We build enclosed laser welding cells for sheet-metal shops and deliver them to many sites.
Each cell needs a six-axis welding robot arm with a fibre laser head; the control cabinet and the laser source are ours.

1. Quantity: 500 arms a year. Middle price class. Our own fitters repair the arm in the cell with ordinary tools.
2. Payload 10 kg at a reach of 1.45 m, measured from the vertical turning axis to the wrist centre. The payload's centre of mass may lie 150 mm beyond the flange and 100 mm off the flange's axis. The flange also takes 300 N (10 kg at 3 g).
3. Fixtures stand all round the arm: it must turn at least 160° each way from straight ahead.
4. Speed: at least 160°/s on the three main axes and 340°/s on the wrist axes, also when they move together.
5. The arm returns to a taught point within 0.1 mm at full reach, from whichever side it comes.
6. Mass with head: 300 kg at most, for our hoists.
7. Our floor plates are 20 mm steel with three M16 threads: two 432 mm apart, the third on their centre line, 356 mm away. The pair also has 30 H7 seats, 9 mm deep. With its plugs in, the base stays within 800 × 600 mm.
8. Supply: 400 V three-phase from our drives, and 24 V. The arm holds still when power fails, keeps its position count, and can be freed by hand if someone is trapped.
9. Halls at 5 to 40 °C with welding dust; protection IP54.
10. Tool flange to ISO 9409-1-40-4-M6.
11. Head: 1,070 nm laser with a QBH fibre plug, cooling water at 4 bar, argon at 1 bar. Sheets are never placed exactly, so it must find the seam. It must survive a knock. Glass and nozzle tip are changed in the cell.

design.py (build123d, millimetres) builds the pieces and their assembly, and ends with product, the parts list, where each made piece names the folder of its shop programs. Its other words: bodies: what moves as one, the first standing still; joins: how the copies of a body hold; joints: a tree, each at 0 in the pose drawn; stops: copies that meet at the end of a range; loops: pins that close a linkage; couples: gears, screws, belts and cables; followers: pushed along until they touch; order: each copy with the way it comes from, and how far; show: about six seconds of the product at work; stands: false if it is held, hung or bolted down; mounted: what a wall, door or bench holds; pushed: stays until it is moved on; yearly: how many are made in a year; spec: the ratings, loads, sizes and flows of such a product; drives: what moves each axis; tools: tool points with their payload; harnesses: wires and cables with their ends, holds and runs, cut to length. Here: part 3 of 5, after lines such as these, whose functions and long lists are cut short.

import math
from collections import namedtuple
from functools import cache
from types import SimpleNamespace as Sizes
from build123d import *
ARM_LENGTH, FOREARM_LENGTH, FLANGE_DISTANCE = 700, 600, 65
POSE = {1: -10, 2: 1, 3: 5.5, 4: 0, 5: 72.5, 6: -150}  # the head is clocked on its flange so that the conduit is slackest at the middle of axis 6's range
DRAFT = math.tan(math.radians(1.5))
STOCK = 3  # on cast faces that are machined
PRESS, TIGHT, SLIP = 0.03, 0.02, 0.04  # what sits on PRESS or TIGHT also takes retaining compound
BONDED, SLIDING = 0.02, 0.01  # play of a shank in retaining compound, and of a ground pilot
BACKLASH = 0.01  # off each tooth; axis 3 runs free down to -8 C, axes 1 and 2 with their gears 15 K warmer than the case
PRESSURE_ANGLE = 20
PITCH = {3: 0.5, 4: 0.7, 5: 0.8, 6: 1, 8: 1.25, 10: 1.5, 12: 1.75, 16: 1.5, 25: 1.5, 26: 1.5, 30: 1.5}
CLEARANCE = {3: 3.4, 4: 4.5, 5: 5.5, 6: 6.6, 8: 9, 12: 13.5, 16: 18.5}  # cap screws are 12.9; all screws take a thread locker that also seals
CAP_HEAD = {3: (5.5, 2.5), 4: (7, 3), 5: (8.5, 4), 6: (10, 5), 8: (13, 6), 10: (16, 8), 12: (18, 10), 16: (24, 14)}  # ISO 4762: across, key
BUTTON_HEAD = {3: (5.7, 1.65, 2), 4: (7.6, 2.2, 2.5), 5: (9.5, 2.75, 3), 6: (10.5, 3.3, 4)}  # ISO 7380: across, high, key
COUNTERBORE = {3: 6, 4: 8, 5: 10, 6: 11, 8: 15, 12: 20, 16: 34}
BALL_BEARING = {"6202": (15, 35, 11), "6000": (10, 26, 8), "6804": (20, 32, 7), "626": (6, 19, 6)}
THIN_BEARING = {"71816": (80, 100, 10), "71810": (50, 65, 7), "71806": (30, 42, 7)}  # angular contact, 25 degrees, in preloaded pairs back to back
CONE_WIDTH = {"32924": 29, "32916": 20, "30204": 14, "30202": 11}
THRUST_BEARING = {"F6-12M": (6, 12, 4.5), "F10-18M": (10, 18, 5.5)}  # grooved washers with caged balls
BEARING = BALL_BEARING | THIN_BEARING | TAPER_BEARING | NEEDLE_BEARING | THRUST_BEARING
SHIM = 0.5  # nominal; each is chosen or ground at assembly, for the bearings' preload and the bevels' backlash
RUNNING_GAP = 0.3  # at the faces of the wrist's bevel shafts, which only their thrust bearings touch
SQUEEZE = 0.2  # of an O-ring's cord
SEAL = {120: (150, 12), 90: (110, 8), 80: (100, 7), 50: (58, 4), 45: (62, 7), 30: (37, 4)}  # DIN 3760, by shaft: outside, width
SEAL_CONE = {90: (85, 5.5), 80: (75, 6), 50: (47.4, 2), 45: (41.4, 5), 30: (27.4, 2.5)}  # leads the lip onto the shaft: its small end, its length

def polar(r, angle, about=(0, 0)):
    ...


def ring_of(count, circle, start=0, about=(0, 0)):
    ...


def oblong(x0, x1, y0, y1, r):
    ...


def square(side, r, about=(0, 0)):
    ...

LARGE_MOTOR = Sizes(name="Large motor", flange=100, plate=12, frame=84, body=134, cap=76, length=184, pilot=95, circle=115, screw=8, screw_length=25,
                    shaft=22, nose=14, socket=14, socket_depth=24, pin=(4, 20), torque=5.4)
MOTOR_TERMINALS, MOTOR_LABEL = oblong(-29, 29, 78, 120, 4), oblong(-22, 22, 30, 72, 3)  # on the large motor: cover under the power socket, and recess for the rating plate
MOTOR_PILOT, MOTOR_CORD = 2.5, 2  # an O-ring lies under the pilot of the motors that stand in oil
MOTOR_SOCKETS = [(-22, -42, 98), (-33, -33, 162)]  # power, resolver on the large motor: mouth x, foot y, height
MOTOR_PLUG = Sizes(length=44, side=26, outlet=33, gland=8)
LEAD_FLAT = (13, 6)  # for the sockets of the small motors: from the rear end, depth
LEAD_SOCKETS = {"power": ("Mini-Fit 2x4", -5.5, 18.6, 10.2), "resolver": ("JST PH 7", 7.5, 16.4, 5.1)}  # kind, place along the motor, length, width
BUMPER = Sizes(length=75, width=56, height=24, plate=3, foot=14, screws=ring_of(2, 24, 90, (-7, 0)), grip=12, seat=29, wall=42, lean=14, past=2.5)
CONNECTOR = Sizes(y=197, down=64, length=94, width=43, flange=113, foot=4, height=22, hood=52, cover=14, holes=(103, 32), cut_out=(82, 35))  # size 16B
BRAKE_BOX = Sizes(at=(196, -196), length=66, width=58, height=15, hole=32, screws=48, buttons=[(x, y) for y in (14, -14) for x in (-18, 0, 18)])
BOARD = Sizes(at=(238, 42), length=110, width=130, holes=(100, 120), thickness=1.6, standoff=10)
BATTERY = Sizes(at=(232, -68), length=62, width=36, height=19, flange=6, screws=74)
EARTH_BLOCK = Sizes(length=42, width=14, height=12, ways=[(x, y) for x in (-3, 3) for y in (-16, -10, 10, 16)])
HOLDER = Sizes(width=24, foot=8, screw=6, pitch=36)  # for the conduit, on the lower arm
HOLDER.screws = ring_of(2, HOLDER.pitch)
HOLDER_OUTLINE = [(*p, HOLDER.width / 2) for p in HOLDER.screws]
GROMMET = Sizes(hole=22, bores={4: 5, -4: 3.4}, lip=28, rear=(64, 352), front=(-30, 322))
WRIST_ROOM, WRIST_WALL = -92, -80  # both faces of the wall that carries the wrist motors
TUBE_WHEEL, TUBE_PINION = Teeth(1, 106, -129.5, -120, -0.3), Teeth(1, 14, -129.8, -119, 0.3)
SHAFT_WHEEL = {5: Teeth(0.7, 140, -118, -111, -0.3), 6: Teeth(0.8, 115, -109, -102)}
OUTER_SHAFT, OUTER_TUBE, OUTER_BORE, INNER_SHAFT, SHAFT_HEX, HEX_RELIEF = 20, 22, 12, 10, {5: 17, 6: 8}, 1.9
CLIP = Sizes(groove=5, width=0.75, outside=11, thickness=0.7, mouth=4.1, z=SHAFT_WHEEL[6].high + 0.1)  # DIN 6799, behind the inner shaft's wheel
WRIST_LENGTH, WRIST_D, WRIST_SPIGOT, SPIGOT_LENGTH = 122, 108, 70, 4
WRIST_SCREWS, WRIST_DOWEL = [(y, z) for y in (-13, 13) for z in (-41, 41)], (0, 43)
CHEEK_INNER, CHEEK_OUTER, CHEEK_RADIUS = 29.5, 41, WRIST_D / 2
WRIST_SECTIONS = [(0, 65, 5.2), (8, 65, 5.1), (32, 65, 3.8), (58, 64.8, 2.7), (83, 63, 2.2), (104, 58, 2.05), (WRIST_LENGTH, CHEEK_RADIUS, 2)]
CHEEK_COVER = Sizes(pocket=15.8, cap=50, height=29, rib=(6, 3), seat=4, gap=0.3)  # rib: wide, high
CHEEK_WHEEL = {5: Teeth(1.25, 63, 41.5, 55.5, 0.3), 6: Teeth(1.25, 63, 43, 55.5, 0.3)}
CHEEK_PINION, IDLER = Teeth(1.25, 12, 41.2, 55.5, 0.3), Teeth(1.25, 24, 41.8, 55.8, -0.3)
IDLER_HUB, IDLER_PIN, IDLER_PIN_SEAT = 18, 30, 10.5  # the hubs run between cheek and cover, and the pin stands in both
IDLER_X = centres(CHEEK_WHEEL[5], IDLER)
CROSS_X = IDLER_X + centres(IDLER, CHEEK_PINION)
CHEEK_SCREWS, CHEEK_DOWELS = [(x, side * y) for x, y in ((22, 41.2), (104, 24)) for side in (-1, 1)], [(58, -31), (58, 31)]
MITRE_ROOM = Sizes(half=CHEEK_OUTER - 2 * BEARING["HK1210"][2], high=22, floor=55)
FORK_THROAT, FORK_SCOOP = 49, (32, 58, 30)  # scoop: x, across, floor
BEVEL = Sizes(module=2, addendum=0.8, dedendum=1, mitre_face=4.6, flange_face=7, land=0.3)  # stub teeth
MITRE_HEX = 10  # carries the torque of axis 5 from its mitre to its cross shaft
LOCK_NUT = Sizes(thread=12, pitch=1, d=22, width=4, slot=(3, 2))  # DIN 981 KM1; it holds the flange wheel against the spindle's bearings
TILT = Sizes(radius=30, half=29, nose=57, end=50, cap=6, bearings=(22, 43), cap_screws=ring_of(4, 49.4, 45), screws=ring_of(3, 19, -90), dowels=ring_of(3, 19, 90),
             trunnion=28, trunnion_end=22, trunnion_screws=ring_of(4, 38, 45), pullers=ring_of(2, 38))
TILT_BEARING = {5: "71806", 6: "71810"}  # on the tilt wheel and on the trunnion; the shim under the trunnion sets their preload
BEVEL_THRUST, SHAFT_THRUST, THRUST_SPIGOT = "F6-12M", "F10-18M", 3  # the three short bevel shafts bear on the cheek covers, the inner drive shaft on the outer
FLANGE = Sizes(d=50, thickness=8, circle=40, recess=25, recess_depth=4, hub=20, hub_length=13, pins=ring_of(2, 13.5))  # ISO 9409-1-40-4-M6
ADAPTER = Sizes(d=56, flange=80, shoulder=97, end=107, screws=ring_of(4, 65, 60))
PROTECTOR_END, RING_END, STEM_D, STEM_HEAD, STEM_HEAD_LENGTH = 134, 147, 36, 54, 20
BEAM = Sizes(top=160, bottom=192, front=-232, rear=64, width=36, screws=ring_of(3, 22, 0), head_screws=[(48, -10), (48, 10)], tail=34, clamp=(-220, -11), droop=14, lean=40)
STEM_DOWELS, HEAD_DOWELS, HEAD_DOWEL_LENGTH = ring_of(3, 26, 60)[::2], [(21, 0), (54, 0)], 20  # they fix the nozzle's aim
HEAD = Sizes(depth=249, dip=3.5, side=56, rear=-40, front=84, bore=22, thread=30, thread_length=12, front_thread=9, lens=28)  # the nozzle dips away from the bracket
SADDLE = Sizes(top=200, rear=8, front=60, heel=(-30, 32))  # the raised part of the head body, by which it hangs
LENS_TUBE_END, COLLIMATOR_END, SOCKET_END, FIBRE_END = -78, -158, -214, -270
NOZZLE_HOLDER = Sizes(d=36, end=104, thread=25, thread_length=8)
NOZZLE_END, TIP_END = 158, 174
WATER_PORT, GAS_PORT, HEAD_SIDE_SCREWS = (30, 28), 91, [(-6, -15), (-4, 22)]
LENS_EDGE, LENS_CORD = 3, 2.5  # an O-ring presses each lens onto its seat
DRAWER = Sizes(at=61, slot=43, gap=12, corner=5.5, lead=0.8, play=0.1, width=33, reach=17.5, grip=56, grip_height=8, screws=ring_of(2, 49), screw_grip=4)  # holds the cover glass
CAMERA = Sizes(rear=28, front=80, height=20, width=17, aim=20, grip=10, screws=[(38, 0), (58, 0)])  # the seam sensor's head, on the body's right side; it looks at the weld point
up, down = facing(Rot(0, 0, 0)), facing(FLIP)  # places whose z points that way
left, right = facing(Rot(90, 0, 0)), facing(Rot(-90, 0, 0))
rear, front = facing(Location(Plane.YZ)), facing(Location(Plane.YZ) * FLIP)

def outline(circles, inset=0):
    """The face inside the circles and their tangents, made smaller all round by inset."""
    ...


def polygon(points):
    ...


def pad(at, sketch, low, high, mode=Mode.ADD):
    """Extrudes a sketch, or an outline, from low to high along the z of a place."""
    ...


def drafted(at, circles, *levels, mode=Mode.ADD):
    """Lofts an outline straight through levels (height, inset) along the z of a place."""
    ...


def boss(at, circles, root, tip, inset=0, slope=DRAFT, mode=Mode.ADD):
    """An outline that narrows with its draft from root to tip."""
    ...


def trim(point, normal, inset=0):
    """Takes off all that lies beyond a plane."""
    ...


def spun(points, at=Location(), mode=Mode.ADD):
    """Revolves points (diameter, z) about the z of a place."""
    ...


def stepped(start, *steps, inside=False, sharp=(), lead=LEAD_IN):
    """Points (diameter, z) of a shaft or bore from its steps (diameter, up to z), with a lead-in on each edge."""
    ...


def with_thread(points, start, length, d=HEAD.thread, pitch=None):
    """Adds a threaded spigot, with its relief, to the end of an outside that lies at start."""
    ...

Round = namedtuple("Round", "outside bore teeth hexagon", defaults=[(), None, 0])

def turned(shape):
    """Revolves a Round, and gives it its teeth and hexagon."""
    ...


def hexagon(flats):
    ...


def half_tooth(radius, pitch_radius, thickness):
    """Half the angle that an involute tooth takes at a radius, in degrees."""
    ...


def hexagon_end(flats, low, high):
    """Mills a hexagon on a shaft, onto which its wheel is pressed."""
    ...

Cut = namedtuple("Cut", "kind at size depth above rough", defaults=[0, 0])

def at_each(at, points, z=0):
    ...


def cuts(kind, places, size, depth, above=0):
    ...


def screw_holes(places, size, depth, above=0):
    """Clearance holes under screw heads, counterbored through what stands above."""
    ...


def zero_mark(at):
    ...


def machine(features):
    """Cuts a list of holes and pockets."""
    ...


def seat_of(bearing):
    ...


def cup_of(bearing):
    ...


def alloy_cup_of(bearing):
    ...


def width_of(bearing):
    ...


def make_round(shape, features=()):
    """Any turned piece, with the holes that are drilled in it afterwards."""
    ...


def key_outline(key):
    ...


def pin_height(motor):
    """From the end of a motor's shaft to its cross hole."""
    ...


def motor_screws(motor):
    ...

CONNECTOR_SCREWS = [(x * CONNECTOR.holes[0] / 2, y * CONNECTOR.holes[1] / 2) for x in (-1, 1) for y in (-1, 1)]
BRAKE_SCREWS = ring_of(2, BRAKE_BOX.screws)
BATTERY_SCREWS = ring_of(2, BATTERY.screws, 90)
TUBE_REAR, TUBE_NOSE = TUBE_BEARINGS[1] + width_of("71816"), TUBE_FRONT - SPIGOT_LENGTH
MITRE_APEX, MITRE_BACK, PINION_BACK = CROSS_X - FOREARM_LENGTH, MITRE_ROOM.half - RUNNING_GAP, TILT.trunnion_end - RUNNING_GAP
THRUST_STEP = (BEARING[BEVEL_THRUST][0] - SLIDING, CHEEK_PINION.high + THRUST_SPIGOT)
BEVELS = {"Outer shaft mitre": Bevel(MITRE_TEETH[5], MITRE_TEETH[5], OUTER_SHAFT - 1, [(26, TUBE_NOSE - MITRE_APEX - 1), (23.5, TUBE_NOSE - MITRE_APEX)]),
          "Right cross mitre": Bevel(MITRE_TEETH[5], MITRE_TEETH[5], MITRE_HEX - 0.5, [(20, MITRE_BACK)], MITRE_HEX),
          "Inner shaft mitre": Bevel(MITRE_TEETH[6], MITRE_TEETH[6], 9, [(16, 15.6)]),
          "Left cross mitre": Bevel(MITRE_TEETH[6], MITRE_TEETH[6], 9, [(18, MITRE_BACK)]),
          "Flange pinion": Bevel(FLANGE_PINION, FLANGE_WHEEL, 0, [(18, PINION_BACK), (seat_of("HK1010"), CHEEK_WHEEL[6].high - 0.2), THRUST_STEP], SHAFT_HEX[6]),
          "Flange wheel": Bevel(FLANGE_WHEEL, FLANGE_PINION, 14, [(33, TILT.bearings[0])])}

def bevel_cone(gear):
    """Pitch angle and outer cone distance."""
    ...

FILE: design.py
def bevel_round(gear):
    angle, cone = bevel_cone(gear)
    point = lambda height, k=1: (2 * k * (cone * math.sin(angle) + height * math.cos(angle)), k * (cone * math.cos(angle) - height * math.sin(angle)))
    face = BEVEL.mitre_face if gear.count == gear.mate else BEVEL.flange_face
    tip, root, toe = BEVEL.addendum * BEVEL.module, -BEVEL.dedendum * BEVEL.module, 1 - face / cone
    (heel, z), (foot, rim) = point(tip), point(root - 0.5)
    outside = [point(tip, toe), (heel, z), (heel, z + BEVEL.land)] + stepped(rim + BEVEL.land, (foot, rim + BEVEL.land), *gear.back, sharp=[foot], lead=0 if gear.bore else 0.3)
    if not gear.bore:
        return Round(outside)
    dish = point(root, toe)
    return Round(outside, [(outside[0][0] - 0.6, outside[0][1]), dish] + stepped(dish[1], (gear.bore, outside[-1][1]), inside=True, lead=0), hexagon=gear.hexagon)


def bevel_gap(gear):
    """The room between two teeth: an involute on the back cone, drawn toward the apex."""
    angle, cone = bevel_cone(gear)
    radius = cone * math.tan(angle)
    thickness, half_pitch = BEVEL.module * math.pi / 2 - BACKLASH, 180 / gear.count * math.cos(angle)
    root, tip = radius - BEVEL.dedendum * BEVEL.module, radius + (BEVEL.addendum + 0.15) * BEVEL.module
    foot = max(root + 0.2, radius * math.cos(math.radians(PRESSURE_ANGLE)))

    def section(k):
        def point(r, side):
            turn = side * (half_pitch - half_tooth(r, radius, thickness)) / math.cos(angle)
            p = Vector(*polar(r * math.cos(angle), turn), cone / math.cos(angle) - r * math.sin(angle))
            return p * (k * cone / p.dot(Vector(math.sin(angle), 0, math.cos(angle))))
        edges = [Edge.make_line(point(r, -1), point(r, 1)) for r in (root, tip)]
        for side in (-1, 1):
            edges += [Edge.make_line(point(root, side), point(foot, side)), Edge.make_three_point_arc(*[point(r, side) for r in (foot, (foot + tip) / 2, tip)])]
        return Wire(edges)
    return Solid.make_loft([section(0.5), section(1.25)], ruled=True)


def make_bevel(gear):
    with BuildPart() as wheel:
        turned(bevel_round(gear))
        with PolarLocations(0, gear.count, 180 / gear.count):
            add(bevel_gap(gear), mode=Mode.SUBTRACT)
        if not gear.bore:
            hexagon_end(gear.hexagon, CHEEK_WHEEL[6].low, gear.back[-1][1])
    return wheel.part


def mitre_face(name):
    """Where a mitre's bore begins, from its apex."""
    return round(bevel_round(BEVELS[name]).bore[1][1] + 0.1, 1)


INNER_MITRE_BACK = MITRE_APEX + BEVELS["Inner shaft mitre"].back[0][1]
OUTER_SHAFT_FRONT = INNER_MITRE_BACK + width_of(SHAFT_THRUST)
SHAFT_NEEDLES = [OUTER_SHAFT_FRONT + 0.5 + k * width_of("HK1010") for k in range(2)]
DRIVE_SHAFT = {  # the outer shaft takes a bearing from each end, and the mitre's press fit closes its needle seat to size; the inner one floats in its rear bearing
    5: Round(stepped(OUTER_SHAFT_FRONT, (BEVELS["Outer shaft mitre"].bore + PRESS, TUBE_NOSE), (seat_of("6804"), TUBE_NOSE + width_of("6804")),
                     (OUTER_TUBE, TUBE_WHEEL.high - width_of("6804") - 0.5), (seat_of("6804"), SHAFT_WHEEL[5].high - 0.2), sharp=[OUTER_TUBE], lead=0.3),
             stepped(OUTER_SHAFT_FRONT, (cup_of("HK1010") + 0.01, SHAFT_NEEDLES[1] + width_of("HK1010")), (OUTER_BORE, SHAFT_WHEEL[5].high - 0.2), inside=True, sharp=[OUTER_BORE], lead=0.3)),
    6: Round(stepped(MITRE_APEX + mitre_face("Inner shaft mitre"), (9 + PRESS, INNER_MITRE_BACK), (INNER_SHAFT, CLIP.z),
                     (BEARING["626"][0] - SLIDING, WRIST_ROOM + width_of("626") - 0.5), sharp=[INNER_SHAFT], lead=0.3))}


def make_drive_shaft(axis):
    with BuildPart() as shaft:
        turned(DRIVE_SHAFT[axis])
        hexagon_end(SHAFT_HEX[axis], SHAFT_WHEEL[axis].low - HEX_RELIEF, SHAFT_WHEEL[axis].high + 0.1)
        if axis == 6:
            pad(up(z=CLIP.z), Face(Wire.make_circle(CLIP.outside / 2), [Wire.make_circle(CLIP.groove / 2)]), 0, CLIP.width, Mode.SUBTRACT)
    return shaft.part


# ================================================================ wrist, about its centre

SIDE = {5: right, 6: left}
FORK_SLOT = oblong(-80, FORK_THROAT, -CHEEK_INNER, CHEEK_INNER, 6.5)
MITRE_POCKET = oblong(-MITRE_ROOM.half, MITRE_ROOM.half, -MITRE_ROOM.high, MITRE_ROOM.high, 6.5)


def wrist_section(x, half_width, fullness, steps=16):
    """The wrist's section on one side of its middle plane, with the draft from there."""
    points = []
    for k in range(steps + 1):
        c, s = polar(1, 180 * k / steps)
        size = (abs(c) ** fullness + abs(s) ** fullness) ** (-1 / fullness)
        out = half_width * s * size
        points.append((x, (CHEEK_RADIUS - out * DRAFT * (1 - x / WRIST_LENGTH)) * c * size, out))
    return Face(Wire([Edge.make_spline(points, parameters=list(range(steps + 1))), Edge.make_line(points[-1], points[0])]))


@cache
def wrist_half():
    """One side of the wrist's skin; z runs outward along axis 5."""
    sections = [wrist_section(*sizes) for sizes in WRIST_SECTIONS]
    with BuildPart() as half:
        loft(sections)
        revolve(sections[0].split(Plane.ZX), Axis.Z, 180)
    return half.part


def wrist_fork_skin(stock=0):
    with BuildPart() as half:
        add(wrist_half())
        trim((0, 0, CHEEK_OUTER + stock), (0, 0, 1))
        if stock:
            extrude(half.faces().sort_by(Axis.X)[-1], 2 * stock)
            trim((WRIST_LENGTH + stock, 0, CHEEK_OUTER), (1, 0, DRAFT))
    with BuildPart() as skin:
        add([way() * half.part for way in SIDE.values()])
    return skin.part


def wrist_fork_cuts():
    x, d, floor = FORK_SCOOP
    features = [Cut("pocket", way(), FORK_SLOT, 1, CHEEK_RADIUS + 2) for way in (up, down)] + [Cut("spot", up(x, 0, floor), d, 0, 24), Cut("spot", down(x, 0, -floor), d, 0, 24)]
    for axis, way in SIDE.items():
        face, cup, (hub, _, width) = way() * Pos(0, 0, CHEEK_OUTER), alloy_cup_of(TILT_BEARING[axis]), BEARING[TILT_BEARING[axis]]
        features += [Cut("bore", face, cup, width), Cut("bore", face * Pos(0, 0, -width), SEAL[hub][0], CHEEK_OUTER - CHEEK_INNER - width + 2 * STOCK),
                     Cut("ream", face * Pos(CROSS_X, 0), cup_of("HK1210"), CHEEK_OUTER - MITRE_ROOM.half + 2), Cut("ream", face * Pos(IDLER_X, 0), seat_of("HK1015") - TIGHT, IDLER_PIN_SEAT),
                     *cuts("tap", at_each(face, CHEEK_SCREWS), 3, 7), *cuts("ream", at_each(face, CHEEK_DOWELS), 4, 5)]
    return features + [zero_mark(front(1 - CHEEK_RADIUS, CHEEK_INNER + 3)), Cut("bore", rear(WRIST_LENGTH), WRIST_SPIGOT, SPIGOT_LENGTH + 0.5), Cut("pocket", rear(WRIST_LENGTH), MITRE_POCKET, WRIST_LENGTH - MITRE_ROOM.floor),
                       Cut("ream", rear(WRIST_LENGTH, *WRIST_DOWEL), 4.02, 6), *cuts("drill", at_each(rear(WRIST_LENGTH), WRIST_SCREWS), CLEARANCE[5], 31),
                       *cuts("spot", at_each(front(WRIST_LENGTH - 30), WRIST_SCREWS), COUNTERBORE[5], 0, 45)]


def make_wrist_fork():
    with BuildPart() as fork:
        add(wrist_fork_skin())
        machine(wrist_fork_cuts())
    return fork.part


def cheek_cover_skin(stock=0):
    c, (wide, high) = CHEEK_COVER, CHEEK_COVER.rib
    with BuildPart() as cover:
        add(Pos(0, 0, -CHEEK_OUTER) * wrist_half())
        trim((0, 0, 0), (0, 0, -1))
        if stock:
            joint = cover.faces().sort_by(Axis.Z)[0]
            loft([joint, Pos(0, 0, -stock) * joint.scale(1 + 3 * stock * DRAFT / CHEEK_RADIUS, about=(0, 0, 0))], ruled=True)
        loft([polygon([(x, side * wide / 2, z + high) if top else (x, side * (wide / 2 + 0.5), z - high) for side, top in ((-1, 0), (1, 0), (1, 1), (-1, 1))])
              for x, z in [(x, half_width - CHEEK_OUTER) for x, half_width, _ in WRIST_SECTIONS]])
        boss(up(), [(0, 0, c.cap / 2)], c.pocket, c.height, slope=2 * DRAFT)
        fillet(cover.edges().group_by(Axis.Z)[-1], 1.5)
        trim((WRIST_LENGTH - c.gap, 0, 0), (1, 0, DRAFT))
    return cover.part


CHEEK_ROOM = [(0, 0, CHEEK_WHEEL[5].tip / 2 + 1), (CROSS_X, 0, 14)]


def cheek_cover_room():
    with BuildPart() as room:
        boss(up(), CHEEK_ROOM, -2 * STOCK, CHEEK_COVER.pocket - 1.5, inset=1.5)
    return room.part


def cheek_cover_cuts():
    seat, above = up(z=CHEEK_COVER.seat), CHEEK_COVER.pocket
    recess = CHEEK_PINION.high + width_of(BEVEL_THRUST) + SHIM - CHEEK_OUTER - CHEEK_COVER.pocket
    return [Cut("pocket", down(), CHEEK_ROOM, CHEEK_COVER.pocket), *cuts("ream", at_each(down(), CHEEK_DOWELS), 4.01, 5.5),
            Cut("bore", down(IDLER_X, 0, CHEEK_COVER.pocket), seat_of("HK1015") + TIGHT, IDLER_PIN - IDLER_PIN_SEAT - CHEEK_COVER.pocket + 0.3),
            *cuts("bore", [down(x, 0, CHEEK_COVER.pocket) for x in (0, CROSS_X)], BEARING[BEVEL_THRUST][1] + 0.2, recess),
            *screw_holes(at_each(seat, CHEEK_SCREWS), 3, CHEEK_COVER.seat, above)]


def make_cheek_cover():
    with BuildPart() as cover:
        add(cheek_cover_skin())
        add(cheek_cover_room(), mode=Mode.SUBTRACT)
        machine(cheek_cover_cuts())
    return cover.part


def cross_shaft(axis):
    teeth, journal = CHEEK_PINION, seat_of("HK1210")
    start = mitre_face("Right cross mitre" if axis == 5 else "Left cross mitre")
    seat = journal - 0.6 if axis == 5 else BEVELS["Left cross mitre"].bore + PRESS
    return Round(stepped(start, (seat, MITRE_BACK), (journal, teeth.low), (teeth.tip, teeth.high), THRUST_STEP, sharp=[teeth.tip, journal], lead=0.3), teeth=teeth)


def make_right_cross_shaft():
    with BuildPart() as shaft:
        turned(cross_shaft(5))
        hexagon_end(MITRE_HEX, 0, MITRE_BACK)
    return shaft.part


IDLER_ENDS = CHEEK_OUTER + 0.2, CHEEK_OUTER + CHEEK_COVER.pocket - 0.2
IDLER_GEAR = Round(stepped(IDLER_ENDS[0], (IDLER_HUB, IDLER.low), (IDLER.tip, IDLER.high), (IDLER_HUB, IDLER_ENDS[1]), lead=0),
                   stepped(IDLER_ENDS[0], (cup_of("HK1015"), IDLER_ENDS[1]), inside=True, lead=0.3), IDLER)
TRUNNION_SEAT = TILT.half - 2
TILT_WHEEL = Round(stepped(TRUNNION_SEAT, (30 - SLIP, CHEEK_OUTER - width_of("71806")), (seat_of("71806"), CHEEK_OUTER), (34, CHEEK_WHEEL[5].low), (CHEEK_WHEEL[5].tip, CHEEK_WHEEL[5].high),
                           sharp=[CHEEK_WHEEL[5].tip]), teeth=CHEEK_WHEEL[5])
TILT_SCREW_SEAT = TRUNNION_SEAT + 18

TILT_WHEEL_CUTS = [*screw_holes(at_each(up(), TILT.screws, TILT_SCREW_SEAT), 4, TILT_SCREW_SEAT - TRUNNION_SEAT, CHEEK_WHEEL[5].high - TILT_SCREW_SEAT), *cuts("ream", [down(*p, TRUNNION_SEAT) for p in TILT.dowels], 5.01, 6)]
TRUNNION_D, TRUNNION_FACE, TRUNNION_SCREW_SEAT = BEARING[TILT_BEARING[6]][0], TILT.half + SHIM, TILT.half + 9
TRUNNION = Round(stepped(TILT.trunnion_end, (TILT.trunnion - SLIDING, TRUNNION_FACE), (SEAL_CONE[TRUNNION_D][0], TRUNNION_FACE), sharp=SEAL_CONE[TRUNNION_D][:1])
                 + stepped(TRUNNION_FACE + SEAL_CONE[TRUNNION_D][1], (seat_of(TILT_BEARING[6]), CHEEK_OUTER), (TRUNNION_D + 5, CHEEK_WHEEL[6].low - RUNNING_GAP), sharp=[seat_of(TILT_BEARING[6])], lead=0.3),
                 stepped(TILT.trunnion_end, (cup_of("HK1010"), CHEEK_WHEEL[6].low - RUNNING_GAP), inside=True, lead=0.3))
TRUNNION_CUTS = [*screw_holes(at_each(up(), TILT.trunnion_screws, TRUNNION_SCREW_SEAT), 4, TRUNNION_SCREW_SEAT - TRUNNION_FACE, CHEEK_WHEEL[6].low - TRUNNION_SCREW_SEAT),
                 *cuts("tap", at_each(up(), TILT.pullers, CHEEK_WHEEL[6].low - RUNNING_GAP), 4, 8)]  # two threads draw it out again
TURN_WHEEL = Round([(CHEEK_WHEEL[6].tip, CHEEK_WHEEL[6].low), (CHEEK_WHEEL[6].tip, CHEEK_WHEEL[6].high)],
                   [(SHAFT_HEX[6] - 0.5, CHEEK_WHEEL[6].low), (SHAFT_HEX[6] - 0.5, CHEEK_WHEEL[6].high)], CHEEK_WHEEL[6], SHAFT_HEX[6])
TURN_WHEEL_CUTS = cuts("drill", at_each(up(), TILT.trunnion_screws, CHEEK_WHEEL[6].high), 9, CHEEK_WHEEL[6].high - CHEEK_WHEEL[6].low + 1)  # the trunnion's screws pass through
TILT_OUTLINE = [(0, 0, TILT.radius), (2 - TILT.radius, 2 - TILT.end, 2), (TILT.radius - 2, 2 - TILT.end, 2)]


def make_trunnion_shim():
    with BuildPart() as shim:
        with BuildSketch():
            Circle(TRUNNION_D / 2 - 1)
            Circle(TILT.trunnion / 2 + 0.25, mode=Mode.SUBTRACT)
            with Locations(*TILT.trunnion_screws):
                Circle(CLEARANCE[4] / 2, mode=Mode.SUBTRACT)
        extrude(amount=SHIM)
    return shim.part


def tilt_body_cuts():
    mouth, seat = down(z=-TILT.end), right(0, TRUNNION_SEAT, 0)
    return [Cut("bore", mouth, cup_of("71806"), TILT.end - TILT.bearings[0]), Cut("spot", down(z=-TILT.bearings[0]), 40.4, TILT.bearings[0] - 7.8), Cut("spot", down(z=-7.8), 31, 1.2),
            Cut("spot", down(z=-6.6), LOCK_NUT.d + 2, 7.6 - SPINDLE_END),
            *cuts("tap", at_each(mouth, TILT.cap_screws), 3, 8), Cut("bore", left(0, -TILT.half, 0), TILT.trunnion, TILT.half - 11),
            *cuts("tap", at_each(left(0, -TILT.half, 0), TILT.trunnion_screws), 4, 8.5),
            Cut("bore", right(0, TILT.half, 0), 30, TILT.half - TRUNNION_SEAT), *cuts("tap", at_each(seat, TILT.screws), 4, 9), *cuts("ream", at_each(seat, TILT.dowels), 5, 5)]


def make_tilt_body():
    with BuildPart() as body:
        pad(left(), TILT_OUTLINE, -TILT.half, TILT.half)
        trim((0, 0, -TILT.radius), (0, 0, -1))
        pad(down(), [(0, 0, TILT.nose / 2)], TILT.radius, TILT.end)
        machine(tilt_body_cuts())
    return body.part


FLANGE_BACK = FLANGE_DISTANCE - FLANGE.thickness
HUB_END = FLANGE_BACK - FLANGE.hub_length
NUT_FACE = bevel_round(BEVELS["Flange wheel"]).bore[1][1]
SPINDLE_END, SPINDLE_SEAT = 4.5, 11.8
SPINDLE = Round(with_thread(stepped(SPINDLE_SEAT, (BEVELS["Flange wheel"].bore + PRESS, TILT.bearings[0]), (seat_of("71806"), TILT.end), (33.5, TILT.end + 1.6), (30, FLANGE_BACK - SEAL_CONE[30][1]), sharp=[30, 33.5]),
                            SPINDLE_SEAT, SPINDLE_END - SPINDLE_SEAT, LOCK_NUT.thread, LOCK_NUT.pitch) + [(SEAL_CONE[30][0], FLANGE_BACK)],
                stepped(SPINDLE_END, (6 - PITCH[6], HUB_END - 1), (FLANGE.hub, FLANGE_BACK), inside=True, sharp=[6 - PITCH[6]]))
SPACER_LENGTH = TILT.bearings[1] - TILT.bearings[0] - width_of("71806")  # between the outer rings; it is ground to give the preload
BEARING_SPACER = Round(stepped(0, (BEARING["71806"][1] - 0.1, SPACER_LENGTH), lead=0.3), stepped(0, (38, SPACER_LENGTH), inside=True, lead=0.3))
SPINDLE_CUTS = [Cut("tap", up(z=HUB_END - 1), 6, 12), *cuts("ream", at_each(up(z=HUB_END - 1), FLANGE.pins), 4, 5)]
FLANGE_SCREW_PLACE = up(z=FLANGE_DISTANCE - FLANGE.recess_depth - 6.5)
SEAL_CAP = Round(stepped(TILT.end, (TILT.nose, TILT.end + TILT.cap)), stepped(TILT.end, (SEAL[30][0], TILT.end + TILT.cap), inside=True))
SEAL_CAP_CUTS = [*screw_holes(at_each(up(), TILT.cap_screws, TILT.end + 3), 3, 3, 3), zero_mark(left(0, -TILT.nose / 2, TILT.end + 4))]  # the mark serves axes 5 and 6
TOOL_FLANGE = Round(stepped(HUB_END, (FLANGE.hub - SLIP, FLANGE_BACK), (FLANGE.d, FLANGE_DISTANCE)))
FLANGE_SCREWS, FLANGE_DOWEL = ring_of(4, FLANGE.circle, 45), ring_of(1, FLANGE.circle)
TOOL_FLANGE_CUTS = [Cut("bore", up(z=FLANGE_DISTANCE), FLANGE.recess, FLANGE.recess_depth), *cuts("tap", at_each(up(), FLANGE_SCREWS, FLANGE_DISTANCE), 6, FLANGE.thickness + 2),
                    *cuts("ream", at_each(up(), FLANGE_DOWEL, FLANGE_DISTANCE), 6, FLANGE.thickness + 1), *screw_holes([FLANGE_SCREW_PLACE], 6, FLANGE.hub_length, 7),
                    *cuts("ream", at_each(down(z=HUB_END), FLANGE.pins), 4.01, 5), zero_mark(Rot(0, 0, POSE[6]) * left(0, -FLANGE.d / 2, FLANGE_BACK + 3))]

# ================================================================ welding head

TOOL_ADAPTER = Round(stepped(FLANGE_DISTANCE - 3, (FLANGE.recess - SLIP, FLANGE_DISTANCE), (ADAPTER.d, ADAPTER.shoulder), (ADAPTER.flange, ADAPTER.end), (STEM_HEAD - SLIP, ADAPTER.end + 3), lead=1))
ADAPTER_GRIP = 13
TOOL_ADAPTER_CUTS = [*screw_holes(at_each(up(), FLANGE_SCREWS, FLANGE_DISTANCE + ADAPTER_GRIP), 6, ADAPTER_GRIP, ADAPTER.end + 3 - FLANGE_DISTANCE - ADAPTER_GRIP),
                     *cuts("tap", at_each(up(), ADAPTER.screws, ADAPTER.end), 5, ADAPTER.end - ADAPTER.shoulder + 2), *cuts("ream", at_each(down(z=FLANGE_DISTANCE), FLANGE_DOWEL), 6.02, 10)]
BEAM_WEB, HEAD_GRIP = 8, 11
BEAM_OUTLINE = oblong(BEAM.front, BEAM.rear, -BEAM.width / 2, BEAM.width / 2, 4)
SENSOR = Sizes(x=-62, length=78, height=34, width=20, screws=ring_of(2, 60))
SENSOR_PLACE = right(SENSOR.x, BEAM.width / 2, BEAM.bottom - 12)
HEAD_CLAMP_PLACE = down(*BEAM.clamp, BEAM.top + 5) * Rot(0, -BEAM.droop, 0) * Rot(-BEAM.lean, 0, 0)
HEAD_DOWEL_END = (HEAD_DOWEL_LENGTH - (SADDLE.top - BEAM.bottom)) / 2  # what stands out of the spacer


def beam_cuts():
    depth, half = BEAM.bottom - BEAM.top, BEAM.width / 2 - 5
    return [Cut("pocket", up(z=BEAM.bottom), oblong(BEAM.front + BEAM.tail, -20, -half, half, 9), depth - 5), Cut("spot", HEAD_CLAMP_PLACE, 16, 0, 15), Cut("tap", HEAD_CLAMP_PLACE, 8, 15),
            *cuts("ream", [down(*p, BEAM.top) for p in STEM_DOWELS], 4, 5), *cuts("ream", at_each(up(), HEAD_DOWELS, BEAM.bottom), 5.01, HEAD_DOWEL_END + 0.5),
            *screw_holes(at_each(up(), BEAM.screws, BEAM.top + BEAM_WEB), 6, BEAM_WEB, depth - BEAM_WEB),
            *screw_holes([down(*p, BEAM.bottom - HEAD_GRIP) for p in BEAM.head_screws], 6, HEAD_GRIP, depth - HEAD_GRIP), *cuts("tap", at_each(SENSOR_PLACE, SENSOR.screws), 4, 7)]


def make_head_bracket():
    with BuildPart() as beam:
        pad(up(), BEAM_OUTLINE, BEAM.top, BEAM.bottom)
        machine(beam_cuts())
    return beam.part


SPACER_OUTLINE = oblong(SADDLE.rear, BEAM.rear, -HEAD.side / 2, HEAD.side / 2, 3)
SPACER_CUTS = [*screw_holes(at_each(up(), BEAM.head_screws, SADDLE.top), 6, SADDLE.top - BEAM.bottom), *cuts("ream", at_each(up(), HEAD_DOWELS, SADDLE.top), 5, SADDLE.top - BEAM.bottom + 1)]


def make_head_spacer():
    with BuildPart() as spacer:
        pad(up(), SPACER_OUTLINE, BEAM.bottom, SADDLE.top)
        machine(SPACER_CUTS)
    return spacer.part


# The optics stand along z, toward the nozzle; y is toward the bracket.
OPTICS_PLACE = up(z=-HEAD.depth) * Rot(0, HEAD.dip, 0) * rear()
SADDLE_PLACE = OPTICS_PLACE.inverse() * up(z=-SADDLE.top)
LENS_SEAT = HEAD.thread_length + 2 + 2 * PITCH[HEAD.thread]
WATER_PLACES = [Pos(side * HEAD.side / 2, WATER_PORT[1], WATER_PORT[0]) * Rot(0, side * 90, 0) * Rot(0, 0, 90 - side * 90) for side in (-1, 1)]
GAS_PLACE, DRAWER_MOUTH = left(0, 1 - NOZZLE_HOLDER.d / 2, GAS_PORT), left(0, -HEAD.side / 2, DRAWER.at)
DRAWER_SLOT = oblong(-DRAWER.slot / 2, DRAWER.slot / 2, -DRAWER.gap / 2, DRAWER.gap / 2, DRAWER.corner)
DRAWER_HALF, SEAL_HEIGHT = DRAWER.gap / 2 - DRAWER.play, (1 - SQUEEZE) * LENS_CORD
CAMERA_SCREWS, SIDE_SCREW_PLACES = [rear(HEAD.side / 2, y, z) for z, y in CAMERA.screws], [front(-HEAD.side / 2, y, z) for z, y in HEAD_SIDE_SCREWS]


def head_body_cuts():
    return [Cut("tap", up(z=HEAD.front), HEAD.thread, HEAD.front_thread + 2), Cut("tap", down(z=HEAD.rear), HEAD.thread, HEAD.thread_length + 2),
            Cut("spot", up(z=HEAD.front), HEAD.bore, HEAD.front - HEAD.rear - 10),
            *cuts("tap", at_each(SADDLE_PLACE, BEAM.head_screws), 6, 13), *cuts("tap", WATER_PLACES, 5, 6), *cuts("drill", WATER_PLACES, 4, HEAD.side / 2 + 1),
            *cuts("ream", at_each(SADDLE_PLACE, HEAD_DOWELS), 5.01, HEAD_DOWEL_END + 0.5), *cuts("tap", CAMERA_SCREWS, 4, 11.5), *cuts("tap", SIDE_SCREW_PLACES, 5, 11.5),
            Cut("pocket", DRAWER_MOUTH, DRAWER_SLOT, HEAD.side / 2 + DRAWER.reach + 0.5),
            *cuts("tap", at_each(DRAWER_MOUTH, DRAWER.screws), 3, 7)]


def make_head_body():
    half, r, hollow, (heel_z, heel_y) = HEAD.side / 2, 2, 6.5, SADDLE.heel
    (_, *rear_top), (_, *front_top) = ((SADDLE_PLACE * Pos(x, 0, -r)).position for x in (SADDLE.rear + r, SADDLE.front - r))
    with BuildPart() as body:
        pad(rear(), [(r - half, HEAD.rear + r, r), (half - 3 * r, HEAD.rear + r, r), (heel_y - r, heel_z, r), (*rear_top, r), (*front_top, r),
                     (half + hollow, front_top[1] + r + hollow, -hollow), (half - r, HEAD.front - r, r), (r - half, HEAD.front - r, r)], -half, half)
        machine(head_body_cuts())
        drafted(DRAWER_MOUTH, DRAWER_SLOT, (0, -DRAWER.lead), (-2 * DRAWER.lead, DRAWER.lead), mode=Mode.SUBTRACT)  # leads the O-rings in
    return body.part


def drawer_cuts():
    """The glass lies toward the nozzle. An O-ring on each side seals on the slot's wall: one keeps the gas in, the other keeps dust off the lens."""
    seat, ring_depth = HEAD.lens + 0.1, SEAL_HEIGHT - DRAWER.play
    return [Cut("spot", up(z=DRAWER_HALF), seat, LENS_EDGE + ring_depth), Cut("spot", up(z=DRAWER_HALF), HEAD.bore, DRAWER.gap), Cut("spot", down(z=-DRAWER_HALF), seat, ring_depth)]


def make_drawer():
    d, mouth = DRAWER, -HEAD.side / 2
    with BuildPart() as drawer:
        with BuildSketch():
            add(outline(oblong(-d.width / 2, d.width / 2, mouth - d.grip_height / 2, d.reach, 3)))
            add(outline(oblong(-d.grip / 2, d.grip / 2, mouth - d.grip_height, mouth, 1)))
            with Locations(*[(side * d.width / 2, mouth + 3.5) for side in (-1, 1)]):  # run-outs for the mill
                Circle(3.5, mode=Mode.SUBTRACT)
        extrude(amount=DRAWER_HALF, both=True)
        machine(drawer_cuts() + DRAWER_SCREW_CUTS)
    return drawer.part


DRAWER_SCREW_CUTS = screw_holes(at_each(left(0, -HEAD.side / 2), DRAWER.screws, DRAWER.screw_grip), 3, DRAWER.screw_grip, DRAWER.grip_height - DRAWER.screw_grip)


def barrel(low, high, d):
    """A lens barrel: M30 x 1.5 inside at its rear, outside at its front."""
    core, tapped = HEAD.thread - PITCH[HEAD.thread], low + HEAD.thread_length + 2
    return Round(with_thread(stepped(low, (d, high), lead=1), high, HEAD.thread_length),
                 stepped(low, (HEAD.thread, tapped), (core, low + LENS_SEAT), (HEAD.bore, high + HEAD.thread_length), inside=True, lead=0))


LENS_TUBE, COLLIMATOR = barrel(LENS_TUBE_END, HEAD.rear, 46), barrel(COLLIMATOR_END, LENS_TUBE_END, 42)
TIP_THREAD, NOZZLE_BORE = 10, 14
TIP = Sizes(spigot=9, throat=5.5, orifice=3.5, land=6)  # the throat clears the cone of the beam
HOLDER_FLOOR = NOZZLE_HOLDER.end - NOZZLE_HOLDER.thread_length - 1.5
NOZZLE_COLLAR = Round(with_thread(stepped(HEAD.front, (NOZZLE_HOLDER.d, NOZZLE_HOLDER.end), lead=1), HEAD.front, -HEAD.front_thread),
                      stepped(HEAD.front - HEAD.front_thread, (NOZZLE_BORE, GAS_PORT - 2), (NOZZLE_HOLDER.thread - PITCH[NOZZLE_HOLDER.thread], HOLDER_FLOOR), (NOZZLE_HOLDER.thread, NOZZLE_HOLDER.end), inside=True, lead=0))
NOZZLE_COLLAR_CUTS = [Cut("spot", GAS_PLACE, 10, 0, 2), Cut("tap", GAS_PLACE, 5, 7)]
NOZZLE = Round(with_thread([(29, NOZZLE_HOLDER.end), (29, NOZZLE_HOLDER.end + 10), (15, NOZZLE_END)], NOZZLE_HOLDER.end, -NOZZLE_HOLDER.thread_length, NOZZLE_HOLDER.thread),
               stepped(NOZZLE_HOLDER.end - NOZZLE_HOLDER.thread_length, (NOZZLE_BORE, NOZZLE_END - 28), (TIP_THREAD - PITCH[TIP_THREAD], NOZZLE_END - 10), (TIP_THREAD, NOZZLE_END), inside=True, lead=0))
NOZZLE_TIP = Round(with_thread([(14, NOZZLE_END), (14, NOZZLE_END + 7), (6, TIP_END)], NOZZLE_END, -TIP.spigot, TIP_THREAD),
                   stepped(NOZZLE_END - TIP.spigot, (TIP.throat, TIP_END - TIP.land), (TIP.orifice, TIP_END), inside=True, lead=0))


# ================================================================ bought parts

def ring(bore, outside, low, high, lead=0.3):
    spun(stepped(low, (outside, high), lead=lead) + stepped(low, (bore, high), inside=True, lead=lead)[::-1])


@cache
def make_screw(standard, d, length):
    tip = [(0, -length), (0.8 * d, -length), (d, 0.1 * d - length), (d, 0)]
    with BuildPart() as screw:
        if standard == "ISO4762":
            (head, key), height = CAP_HEAD[d], d
            spun(tip + [(head, 0), (head, 0.9 * d), (head - 0.2 * d, d), (0, d)])
        elif standard == "ISO7380":
            head, height, key = BUTTON_HEAD[d]
            spun(tip + [(head, 0), (head, 0.15 * height), (0.9 * head, 0.4 * height), (0.5 * head, height), (0, height)])
        else:
            height, key = 0, d / 2
            spun(tip + [(0, 0)])
        pad(up(), hexagon(key), height - (0.35 if standard == "ISO7380" else 0.55) * d, height, Mode.SUBTRACT)
    return screw.part


def make_dowel(d, length):
    return make_round(Round(stepped(0, (d, length), lead=0.3)))


def make_diamond_pin(d, length, shank, over=0.01, under=0.03):  # shank m6, head e8
    """Its head bears on two narrow lands, across the line to the other dowel, and leaves 0.13 each way along that line."""
    with BuildPart() as pin:
        turned(Round([(d - 0.6, 0), (d + over, 0.3), (d + over, shank), (d - under, shank), (d - under, length - 0.5), (d - 1, length)]))
        pad(up(), Face(Wire.make_circle(d), [polygon([(0.4 * d, 0), (0, 0.6 * d), (-0.4 * d, 0), (0, -0.6 * d)]).outer_wire()]), shank, length, Mode.SUBTRACT)
    return pin.part


def make_o_ring(bore, cord):
    with BuildPart() as o_ring:
        Torus((bore + cord) / 2, cord / 2)
    return o_ring.part


def make_ring(bore, outside, length, lead=0.3):
    with BuildPart() as sleeve:
        ring(bore, outside, 0, length, lead)
    return sleeve.part


def make_lock_nut():
    n = LOCK_NUT
    with BuildPart() as nut:
        ring(n.thread, n.d, 0, n.width)
        with PolarLocations(n.d / 2, 4):
            Box(2 * n.slot[1], n.slot[0], 2 * n.width, mode=Mode.SUBTRACT)
    return nut.part


def make_e_clip():
    with BuildPart() as clip:
        ring(CLIP.groove, CLIP.outside, 0, CLIP.thickness, 0)
        with Locations((CLIP.outside / 2, 0)):
            Box(CLIP.outside, CLIP.mouth, 4 * CLIP.thickness, mode=Mode.SUBTRACT)
    return clip.part


@cache
def make_bearing_ring(name, inner):
    """One ring of a rolling bearing; the inner one carries the balls or rollers. A taper cup's back is on z = 0, and so is a thrust bearing's shaft washer."""
    d, outside, width = BEARING[name]
    middle, section = (d + outside) / 2, (outside - d) / 2
    with BuildPart() as race:
        if name in BALL_BEARING:
            ring(*((d, d + 0.64 * section) if inner else (d + 0.64 * section + 0.2, outside)), 0, width)
        elif name in THIN_BEARING:
            ball = section / 2
            ring(*((d, middle - 0.6 * ball) if inner else (middle + 0.6 * ball, outside)), 0, width)
            with Locations((0, 0, width / 2)):
                if inner:
                    with PolarLocations(middle / 2, int(1.8 * middle / ball)):
                        Sphere(ball / 2, rotation=(0, 0, 180))
                else:
                    Torus(middle / 2, ball / 2 + 0.03, mode=Mode.SUBTRACT)
        elif name in THRUST_BEARING:
            ball, washer = section / 1.5, 0.31 * width
            ring(*((d, outside - 0.2, 0, washer) if inner else (d + 0.2, outside, width - washer, width)), 0.2)
            with Locations((0, 0, width / 2)):
                if inner:
                    with PolarLocations(middle / 2, int(2 * middle / ball)):
                        Sphere(ball / 2, rotation=(0, 90, 0))
                else:
                    Torus(middle / 2, ball / 2 + 0.01, mode=Mode.SUBTRACT)
        else:
            roller, lean, cup, nose = 0.44 * section, 11, 0.8 * width, width - CONE_WIDTH[name]
            track = lambda z, side: middle + 2 * (z - width / 2) * math.tan(math.radians(lean)) + side * roller / math.cos(math.radians(lean))
            if inner:
                spun([(d + 1, nose), (track(nose, -0.9), nose), (track(0.86 * width, -0.9), 0.86 * width), (track(0.86 * width, -0.3), 0.86 * width), (track(0.86 * width, -0.3), width),
                      (d + 1.2, width), (d, width - 0.6), (d, nose + 0.5)])
                with Locations((0, 0, width / 2)):
                    with PolarLocations(middle / 2, int(2.6 * middle / roller)):
                        Cylinder(roller / 2, 0.6 * width, rotation=(0, lean, 0))
            else:
                spun([(track(0, 1) + 0.06, 0), (outside - 2, 0), (outside, 1), (outside, cup), (track(cup, 1) + 0.06, cup)])
    return race.part


def make_needle_bearing(name):
    """Cup and needles as one piece, which stays with its housing"""
    d, outside, length = BEARING[name]
    with BuildPart() as bearing:
        ring(d + 0.6, outside + 0.02, 0, length, 0.2)
        pad(up(), [(0, 0, outside / 2 - 0.6)], 0.5, length - 0.5, Mode.SUBTRACT)
        with Locations((0, 0, length / 2)):
            with PolarLocations(d / 2 + 0.76, 2 * d - 2):
                Cylinder(0.75, length - 2)
    return bearing.part


def make_seal(shaft):
    """Rotary shaft seal; its air side is on z = 0."""
    outside, width = SEAL[shaft]
    section = [(0.93, 0), (1, 0.1), (1, 0.9), (0.93, 1), (0.74, 1), (0.72, 0.28), (0.32, 0.28), (0.32, 0.95), (0.2, 0.95), (0, 0.72), (0.18, 0.28), (0.2, 0)]
    with BuildPart() as seal:
        spun([(shaft + a * (outside - shaft), b * width) for a, b in section])
    return seal.part


PLUG_LENGTH = 10


def make_screw_plug(d, collar=5):
    """DIN 908."""
    with BuildPart() as plug:
        turned(Round(stepped(-PLUG_LENGTH, (d, 0), (d + collar, 3))))
        pad(up(), hexagon(d // 2), -4, 3, Mode.SUBTRACT)
    return plug.part


def screw_head(at, d):
    """The head of a cap screw that belongs to a bought unit."""
    pad(at, [(0, 0, CAP_HEAD[d][0] / 2 - 0.1)], 0, d)
    pad(at, hexagon(CAP_HEAD[d][1]), d / 2, d, Mode.SUBTRACT)


def lead_flat(m):
    return left(0, LEAD_FLAT[1] - m.cap / 2, m.length - LEAD_FLAT[0])


def make_motor(m):
    """Stator, brake and resolver in their case; the flange is on z = 0 and the sockets are on the -y side."""
    with BuildPart() as case:
        with BuildSketch():
            add(outline(square(m.frame, 3)))
            with PolarLocations(m.circle / 2 + 10, 4, 45):
                SlotCenterToCenter(20, CAP_HEAD[m.screw][0] * 1.5, mode=Mode.SUBTRACT)
        extrude(amount=m.body)
        for z in (m.plate + 12, m.body - 10):  # joints of the end shields
            pad(up(z=z), Face(Wire.make_circle(m.flange), [outline(square(m.frame - 2, 3)).outer_wire()]), 0, 1.5, Mode.SUBTRACT)
        pad(up(), square(m.flange, m.screw + 1), 0, m.plate)
        turned(Round(stepped(m.body, (m.cap + 3, m.body + 3), (m.cap, m.length), lead=2, sharp=[m.cap + 3])))
        pad(up(), [(0, 0, (m.pilot - SLIP) / 2)], -MOTOR_PILOT, 0)
        if m is LARGE_MOTOR:
            for x, y, z in MOTOR_SOCKETS:
                pad(rear(x, y - MOTOR_PLUG.side / 2 - 3, z), square(MOTOR_PLUG.side, 4), 0, MOTOR_PLUG.length + 2)
                pad(left(x + 30, 0, z), square(MOTOR_PLUG.side + 2, 3), 0, 6 - y)
            pad(left(0, -m.frame / 2), MOTOR_TERMINALS, -2, 1)
            pad(left(0, -m.frame / 2), MOTOR_LABEL, -1, 0, Mode.SUBTRACT)
            for at in at_each(up(z=m.body), ring_of(4, m.cap + 14, 30) + ring_of(4, m.cap + 14, 60)):  # heads of the tie screws
                screw_head(at, 3)
        else:
            pad(lead_flat(m), oblong(-30, 30, -12, 16, 1), 0, 20, Mode.SUBTRACT)
            for _, y, length, width in LEAD_SOCKETS.values():
                pad(lead_flat(m), oblong(-length / 2, length / 2, y - width / 2, y + width / 2, 0.3), -9.5, 0, Mode.SUBTRACT)
        spun([(0, -MOTOR_PILOT), (m.shaft + 0.06, -MOTOR_PILOT), (m.shaft + 0.06, 20), (m.frame / 2 + 0.6, 20), (m.frame / 2 + 0.6, m.body - 20), (0, m.body - 20)], mode=Mode.SUBTRACT)
        machine(screw_holes(at_each(up(), motor_screws(m), m.plate), m.screw, m.plate))
    return case.part


def make_rotor(m):
    with BuildPart() as rotor:
        turned(Round(stepped(-m.nose, (m.shaft, 20.05), (m.frame / 2, m.body - 20.05))))
        pad(up(z=-m.nose), [(0, 0, m.socket / 2)], 0, m.socket_depth, Mode.SUBTRACT)
        pad(rear(z=pin_height(m) - m.nose), [(0, 0, m.pin[0] / 2)], -m.shaft, m.shaft, Mode.SUBTRACT)
    return rotor.part


def make_motor_plug():
    """Angled plug: it goes on along +x, and its cable leaves toward +y."""
    with BuildPart() as plug:
        pad(rear(), square(MOTOR_PLUG.side - 2, 4), -MOTOR_PLUG.length, 0)
        pad(rear(), square(MOTOR_PLUG.side + 3, 5), -8, 0)
        latch = oblong(-22, -5, -9, 9, 5)  # a wire bail
        pad(left(0, 1 - MOTOR_PLUG.side / 2), Face(outline(latch).outer_wire(), [outline(latch, 1.6).outer_wire()]), -1, 1.6)
        pad(right(-MOTOR_PLUG.outlet), [(0, 0, 7)], 0, MOTOR_PLUG.side / 2 + MOTOR_PLUG.gland)
    return plug.part


def make_connector_housing():
    c = CONNECTOR
    with BuildPart() as housing:
        pad(up(), oblong(-c.flange / 2, c.flange / 2, -c.width / 2 - 1, c.width / 2 + 1, 5), 0, c.foot)
        pad(up(), oblong(-c.length / 2, c.length / 2, -c.width / 2, c.width / 2, 6), 0, c.height)
        pad(up(), oblong(-38, 38, -16, 16, 8), -12, 0)  # the insert
        for end in (-1, 1):  # locking levers
            pad(left(), [(end * 20, 12, 5), (end * 35, c.height + 8, 6)], -c.width / 2 - 4, c.width / 2 + 4)
        pad(up(), oblong(-60, 60, -c.width / 2 - 0.2, c.width / 2 + 0.2, 1), c.height, c.height + 20, Mode.SUBTRACT)
        machine(screw_holes(at_each(up(), CONNECTOR_SCREWS, c.foot), 4, c.foot))
    return housing.part


HOOD_ENTRY = rear(CONNECTOR.length / 2 + 3, 0, CONNECTOR.height + CONNECTOR.hood - 22)


def make_connector_hood():
    c = CONNECTOR
    with BuildPart() as hood:
        boss(up(), oblong(-c.length / 2, c.length / 2, -c.width / 2, c.width / 2, 6), c.height, c.height + c.hood)
        fillet(hood.edges().group_by(Axis.Z)[-1], 3)
        pad(HOOD_ENTRY, [(0, 0, 17)], -10, 0)
        for way in (left, right):  # finger grips
            boss(way(0, 0, c.height + c.hood), [(-12, 0, 16), (12, 0, 16)], c.width / 2, c.width / 2 - 3.5, slope=1, mode=Mode.SUBTRACT)
            boss(way(0, 0, c.height + 14), oblong(-18, 18, -9, 9, 5), c.width / 2 - 2, c.width / 2 + 1, slope=0.5)  # label pad
        for end in (-1, 1):  # locking pegs
            lug = up(end * (c.length / 2 + 4), -14, c.height + 2)
            pad(lug, [(0, 0, 6), (-8 * end, 0, 6)], 0, 6)
            screw_head(lug * up(z=6), 6)
    return hood.part


def make_connector_cover():
    c = CONNECTOR
    with BuildPart() as cover:
        boss(up(), oblong(-c.length / 2, c.length / 2, -c.width / 2, c.width / 2, 6), c.height, c.height + c.cover)
        fillet(cover.edges().group_by(Axis.Z)[-1], 3)
    return cover.part


def make_hood_gland():
    with BuildPart() as gland:
        ring(16, 25, 0, 30, 2)
        for z in (0, 12):
            pad(up(z=z), Face(hexagon(27).outer_wire(), [Wire.make_circle(10)]), 0, 8)
    return gland.part


def make_brake_release():
    b = BRAKE_BOX
    with BuildPart() as unit:
        boss(up(), oblong(-b.length / 2, b.length / 2, -b.width / 2, b.width / 2, 10), 0, b.height, slope=0.1)
        fillet(unit.edges().group_by(Axis.Z)[-1], 4)
        for x, y in b.buttons:  # flush, one for each brake
            pad(up(x, y, b.height), Face(Wire.make_circle(7), [Wire.make_circle(5.5)]), -2, 0, Mode.SUBTRACT)
        pad(up(), oblong(-14.3, 14.3, -3.8, 3.8, 0.3), 0, 6.5, Mode.SUBTRACT)  # Micro-Fit 2x9
        machine(screw_holes(at_each(up(), BRAKE_SCREWS, 8), 4, 8, 8))
    return unit.part


def make_battery():
    b = BATTERY
    with BuildPart() as pack:
        pad(up(), oblong(-b.width / 2, b.width / 2, -b.length / 2, b.length / 2, 3), 0, b.height)
        pad(up(), [(x, y, 5) for x, y in BATTERY_SCREWS], 0, b.flange)
        machine(screw_holes(at_each(up(), BATTERY_SCREWS, b.flange), 3, b.flange))
    return pack.part


def make_earth_block():
    b = EARTH_BLOCK
    with BuildPart() as block:
        pad(up(), oblong(-b.width / 2, b.width / 2, -b.length / 2, b.length / 2, 1), 0, b.height)
        machine([*screw_holes([up(z=b.height - 4)], 5, b.height, 4), *cuts("spot", at_each(up(z=b.height), b.ways), 3, 1)])
    return block.part


def make_bumper():
    """A polyurethane block, bonded between a steel strike plate and a steel foot that holds its screws."""
    b, half = BUMPER, BUMPER.width / 2
    with BuildPart() as bumper:
        pad(up(), oblong(-b.foot, 0, -half, half, 1), 0, b.height)
        pad(front(-b.foot, 0, b.height / 2), oblong(0.2 - half, half - 0.2, 0.2 - b.height / 2, b.height / 2 - 0.2, 2), 0, b.length)
        pad(up(-b.foot - b.length), oblong(-b.plate, 0, -half, half, 1), 0, b.height)
        machine(screw_holes(at_each(up(), b.screws, b.grip), 6, b.grip, b.height))
    return bumper.part


def make_key(key):
    with BuildPart() as piece:
        pad(up(), key_outline(key), 0, key.high)
        chamfer(piece.edges().group_by(Axis.Z)[-1], 0.3)
    return piece.part


def make_spring_pin(d, length):
    with BuildPart() as pin:
        spun(stepped(-length / 2, (d, length / 2), lead=d / 8) + [(0.6 * d, length / 2), (0.6 * d, -length / 2)])
        Box(d / 8, d, length, align=(Align.CENTER, Align.MIN, Align.CENTER), mode=Mode.SUBTRACT)
    return pin.part


def make_standoff():
    with BuildPart() as standoff:
        pad(up(), Face(hexagon(5.5).outer_wire(), [Wire.make_circle(1.5)]), 0, BOARD.standoff)
    return standoff.part


def make_grommet():
    """Grips and seals the power and the resolver bundle, each in a bore of its own."""
    with BuildPart() as grommet:
        turned(Round(stepped(-10, (GROMMET.hole + 2.4, 0), (GROMMET.lip, 3), lead=1.5)))
        for x, d in GROMMET.bores.items():
            with Locations((x, 0)):
                Hole(d / 2)
    return grommet.part


SIGNAL_CONDUIT, FITTING_LENGTH, FITTING_BODY, FITTING_BORE = 23, 30, 35, 19
CONDUIT, CONDUIT_OUTSIDE = 21, 28.4  # along the arm


def make_conduit_fitting():
    with BuildPart() as fitting:
        turned(Round(stepped(-11, (25, 0), (FITTING_BODY, FITTING_LENGTH), lead=1), stepped(-11, (FITTING_BORE, 6), (29, FITTING_LENGTH), inside=True, lead=1)))
    return fitting.part


def make_fitting_nut():
    with BuildPart() as nut:
        pad(up(), Face(hexagon(32).outer_wire(), [Wire.make_circle(12.5)]), 0, 6)
    return nut.part


# White ties round the conduit's curl behind the head: length from the one before, place and heading. Those on the loops that swing are left off
CURL_TIES = [(89, (-301, 17, -177), (-5.5, -5, -6.5)), (51, (-311, -13, -215), (2, -5.5, -8)), (143, (-205, -28, -283), (10, -1.5, -1))]
CLAMP_REACH, HEAD_CLAMP_REACH, CLAMP_STUD, GUIDE_REACH, GUIDE_STUD = 34, 32, 12, 46, 8.5
TRUMPET = Sizes(throat=54, bell=45, length=56, d=80)


def clamp_ring(reach):
    pad(rear(0, 0, reach), Face(Wire.make_circle(18), [Wire.make_circle(CONDUIT_OUTSIDE / 2 - 0.3)]), -9, 9)


def make_conduit_clamp(reach):
    """Its hinged half snaps shut and its rib grips a groove of the conduit; it is drawn as one plain ring"""
    with BuildPart() as clamp:
        turned(Round(stepped(-CLAMP_STUD, (8, 0), (15, reach - 16))))
        clamp_ring(reach)
    return clamp.part


def make_conduit_holder():
    """A clamp on a foot with two screws, which cannot turn; its halves are drawn as one ring"""
    with BuildPart() as holder:
        pad(up(), HOLDER_OUTLINE, 0, HOLDER.foot)
        pad(up(), [(0, 0, 8.5)], 0, CLAMP_REACH - 16)
        clamp_ring(CLAMP_REACH)
        machine(screw_holes(at_each(up(), HOLDER.screws, HOLDER.foot), HOLDER.screw, HOLDER.foot))
    return holder.part


def make_cable_tie(bundle):
    with BuildPart() as tie:
        ring(bundle, bundle + 2.4, -1.8, 1.8, 0)
        with Locations((bundle / 2 + 2.5, 0)):
            Box(4.6, 6.4, 6.2)
    return tie.part


def make_guide_cap():
    """Half a trumpet. The conduit slides and swings between two of them, whose bells keep it from kinking; their catches are left off"""
    with BuildPart() as cap:
        with BuildSketch():
            with Locations((0, TRUMPET.throat / 2 + TRUMPET.bell)):
                Circle(TRUMPET.bell)
            Rectangle(TRUMPET.length, TRUMPET.d, mode=Mode.INTERSECT)
        revolve(axis=Axis.X, revolution_arc=180)
    return cap.part


def make_conduit_guide():
    with BuildPart() as guide:
        turned(Round(stepped(-GUIDE_STUD, (8, 0), (15, GUIDE_REACH - TRUMPET.d / 2 + 2))))
        add(down(z=GUIDE_REACH) * make_guide_cap())
    return guide.part


def make_lens(crown):
    with BuildPart() as lens:
        turned(Round(stepped(0, (HEAD.lens, LENS_EDGE), lead=0.3)))
        if crown:
            with Locations((0, 0, LENS_EDGE + crown - 50)):
                Sphere(50, arc_size1=78, align=None)
            trim((0, 0, 0), (0, 0, -1))
    return lens.part


FIBRE_PLUG = Sizes(nose=15.5, nose_length=54, d=22, pins=20, pin_z=SOCKET_END + 8, turn=40, water_z=SOCKET_END - 22)  # QBH
PLUG_WATER_PLACES = [Pos(side * FIBRE_PLUG.d / 2, 0, FIBRE_PLUG.water_z) * Rot(0, side * 90, 0) * Rot(0, 0, turn) for side, turn in ((-1, 120), (1, 165))]

def make_fibre_receiver():
    """QBH: bayonet slots under a lock ring. Its dust seal and the contacts that close the fibre's interlock loop lie inside"""
    p = FIBRE_PLUG
    with BuildPart() as receiver:
        turned(Round(with_thread(stepped(SOCKET_END, (33, SOCKET_END + 20), (30, COLLIMATOR_END - 16), (36, COLLIMATOR_END), lead=1), COLLIMATOR_END, HEAD.thread_length),
                     stepped(SOCKET_END, (p.nose, COLLIMATOR_END + HEAD.thread_length), inside=True)))
        for angle in (90, 270):
            revolve(Rot(0, 0, angle - 13) * left() * outline(oblong(4, p.pins / 2 + 0.5, p.pin_z - 1.52, p.pin_z + 1.6, 0.2)), Axis.Z, p.turn + 26, mode=Mode.SUBTRACT)
            pad(Rot(0, 0, angle + p.turn), oblong(4, p.pins / 2 + 0.3, -1.7, 1.7, 0.2), SOCKET_END, p.pin_z, Mode.SUBTRACT)
    return receiver.part


def make_fibre_plug():
    """QBH: two bayonet pins, two interlock rings on the nose, and a water jacket, which is drawn as one cross hole"""
    p = FIBRE_PLUG
    with BuildPart() as plug:
        turned(Round(stepped(FIBRE_END, (13, FIBRE_END + 14), (p.d, SOCKET_END), (p.nose - SLIP, SOCKET_END + p.nose_length), lead=1)))
        pad(left(z=p.pin_z), [(0, 0, 1.5)], -p.pins / 2, p.pins / 2)
        pad(rear(z=p.water_z), [(0, 0, 5)], -p.d / 2, p.d / 2)
        for z in (16, 20, 24):
            pad(up(z=SOCKET_END + z), Face(Wire.make_circle(p.nose), [Wire.make_circle(p.nose / 2 - 0.3)]), 0, 1, Mode.SUBTRACT)
        machine([*cuts("tap", PLUG_WATER_PLACES, 5, 6), *cuts("drill", PLUG_WATER_PLACES, 4, p.d / 2 + 1)])
    return plug.part


# Air holds the crash protector's stem on its seat. A knock tips or turns the stem, and a switch opens the cabinet's stop chain. Its inside is left out
STEM_TOP, RING_SEAT = PROTECTOR_END - STEM_HEAD_LENGTH, PROTECTOR_END + 3
AIR_PLACE = Rot(0, 0, 38) * rear(ADAPTER.flange / 2 - 1.5, 0, ADAPTER.end + 6) * Rot(0, 0, 90)
SWITCH_PLACE, SWITCH_LENGTH = Rot(0, 0, 165) * rear(ADAPTER.flange / 2 - 3, 0, PROTECTOR_END - 11), 15
SWITCH_LEAD = SWITCH_PLACE * rear(7, 0, SWITCH_LENGTH - 6)


def make_protector():
    with BuildPart() as body:
        turned(Round(stepped(ADAPTER.end, (ADAPTER.flange - 2, PROTECTOR_END))))
        pad(SWITCH_PLACE, [(0, 0, 7)], 0, SWITCH_LENGTH)
        machine([Cut("bore", down(z=ADAPTER.end), STEM_HEAD, 3.5), Cut("spot", up(z=PROTECTOR_END), STEM_HEAD, STEM_HEAD_LENGTH), Cut("spot", SWITCH_PLACE * up(z=SWITCH_LENGTH), 8, 2),
                 *screw_holes(at_each(up(), ADAPTER.screws, PROTECTOR_END), 5, PROTECTOR_END - ADAPTER.end), Cut("tap", AIR_PLACE, 5, 6), Cut("spot", AIR_PLACE, 10, 0, 2),
                 Cut("spot", Rot(0, 0, 42) * AIR_PLACE, 5, 1.5, 2)])
    return body.part


def make_protector_ring():
    side_screws = [Rot(0, 0, 75 + 90 * k) * rear(ADAPTER.flange / 2, 0, RING_END - 6) for k in range(4)]
    return make_round(Round(stepped(PROTECTOR_END, (ADAPTER.flange, RING_END), lead=1.5), stepped(PROTECTOR_END, (STEM_D + 8, RING_END), inside=True)),
                      [*screw_holes(at_each(up(), ADAPTER.screws, RING_SEAT), 5, RING_SEAT - PROTECTOR_END, RING_END - RING_SEAT), *cuts("spot", side_screws, 6, 1)])
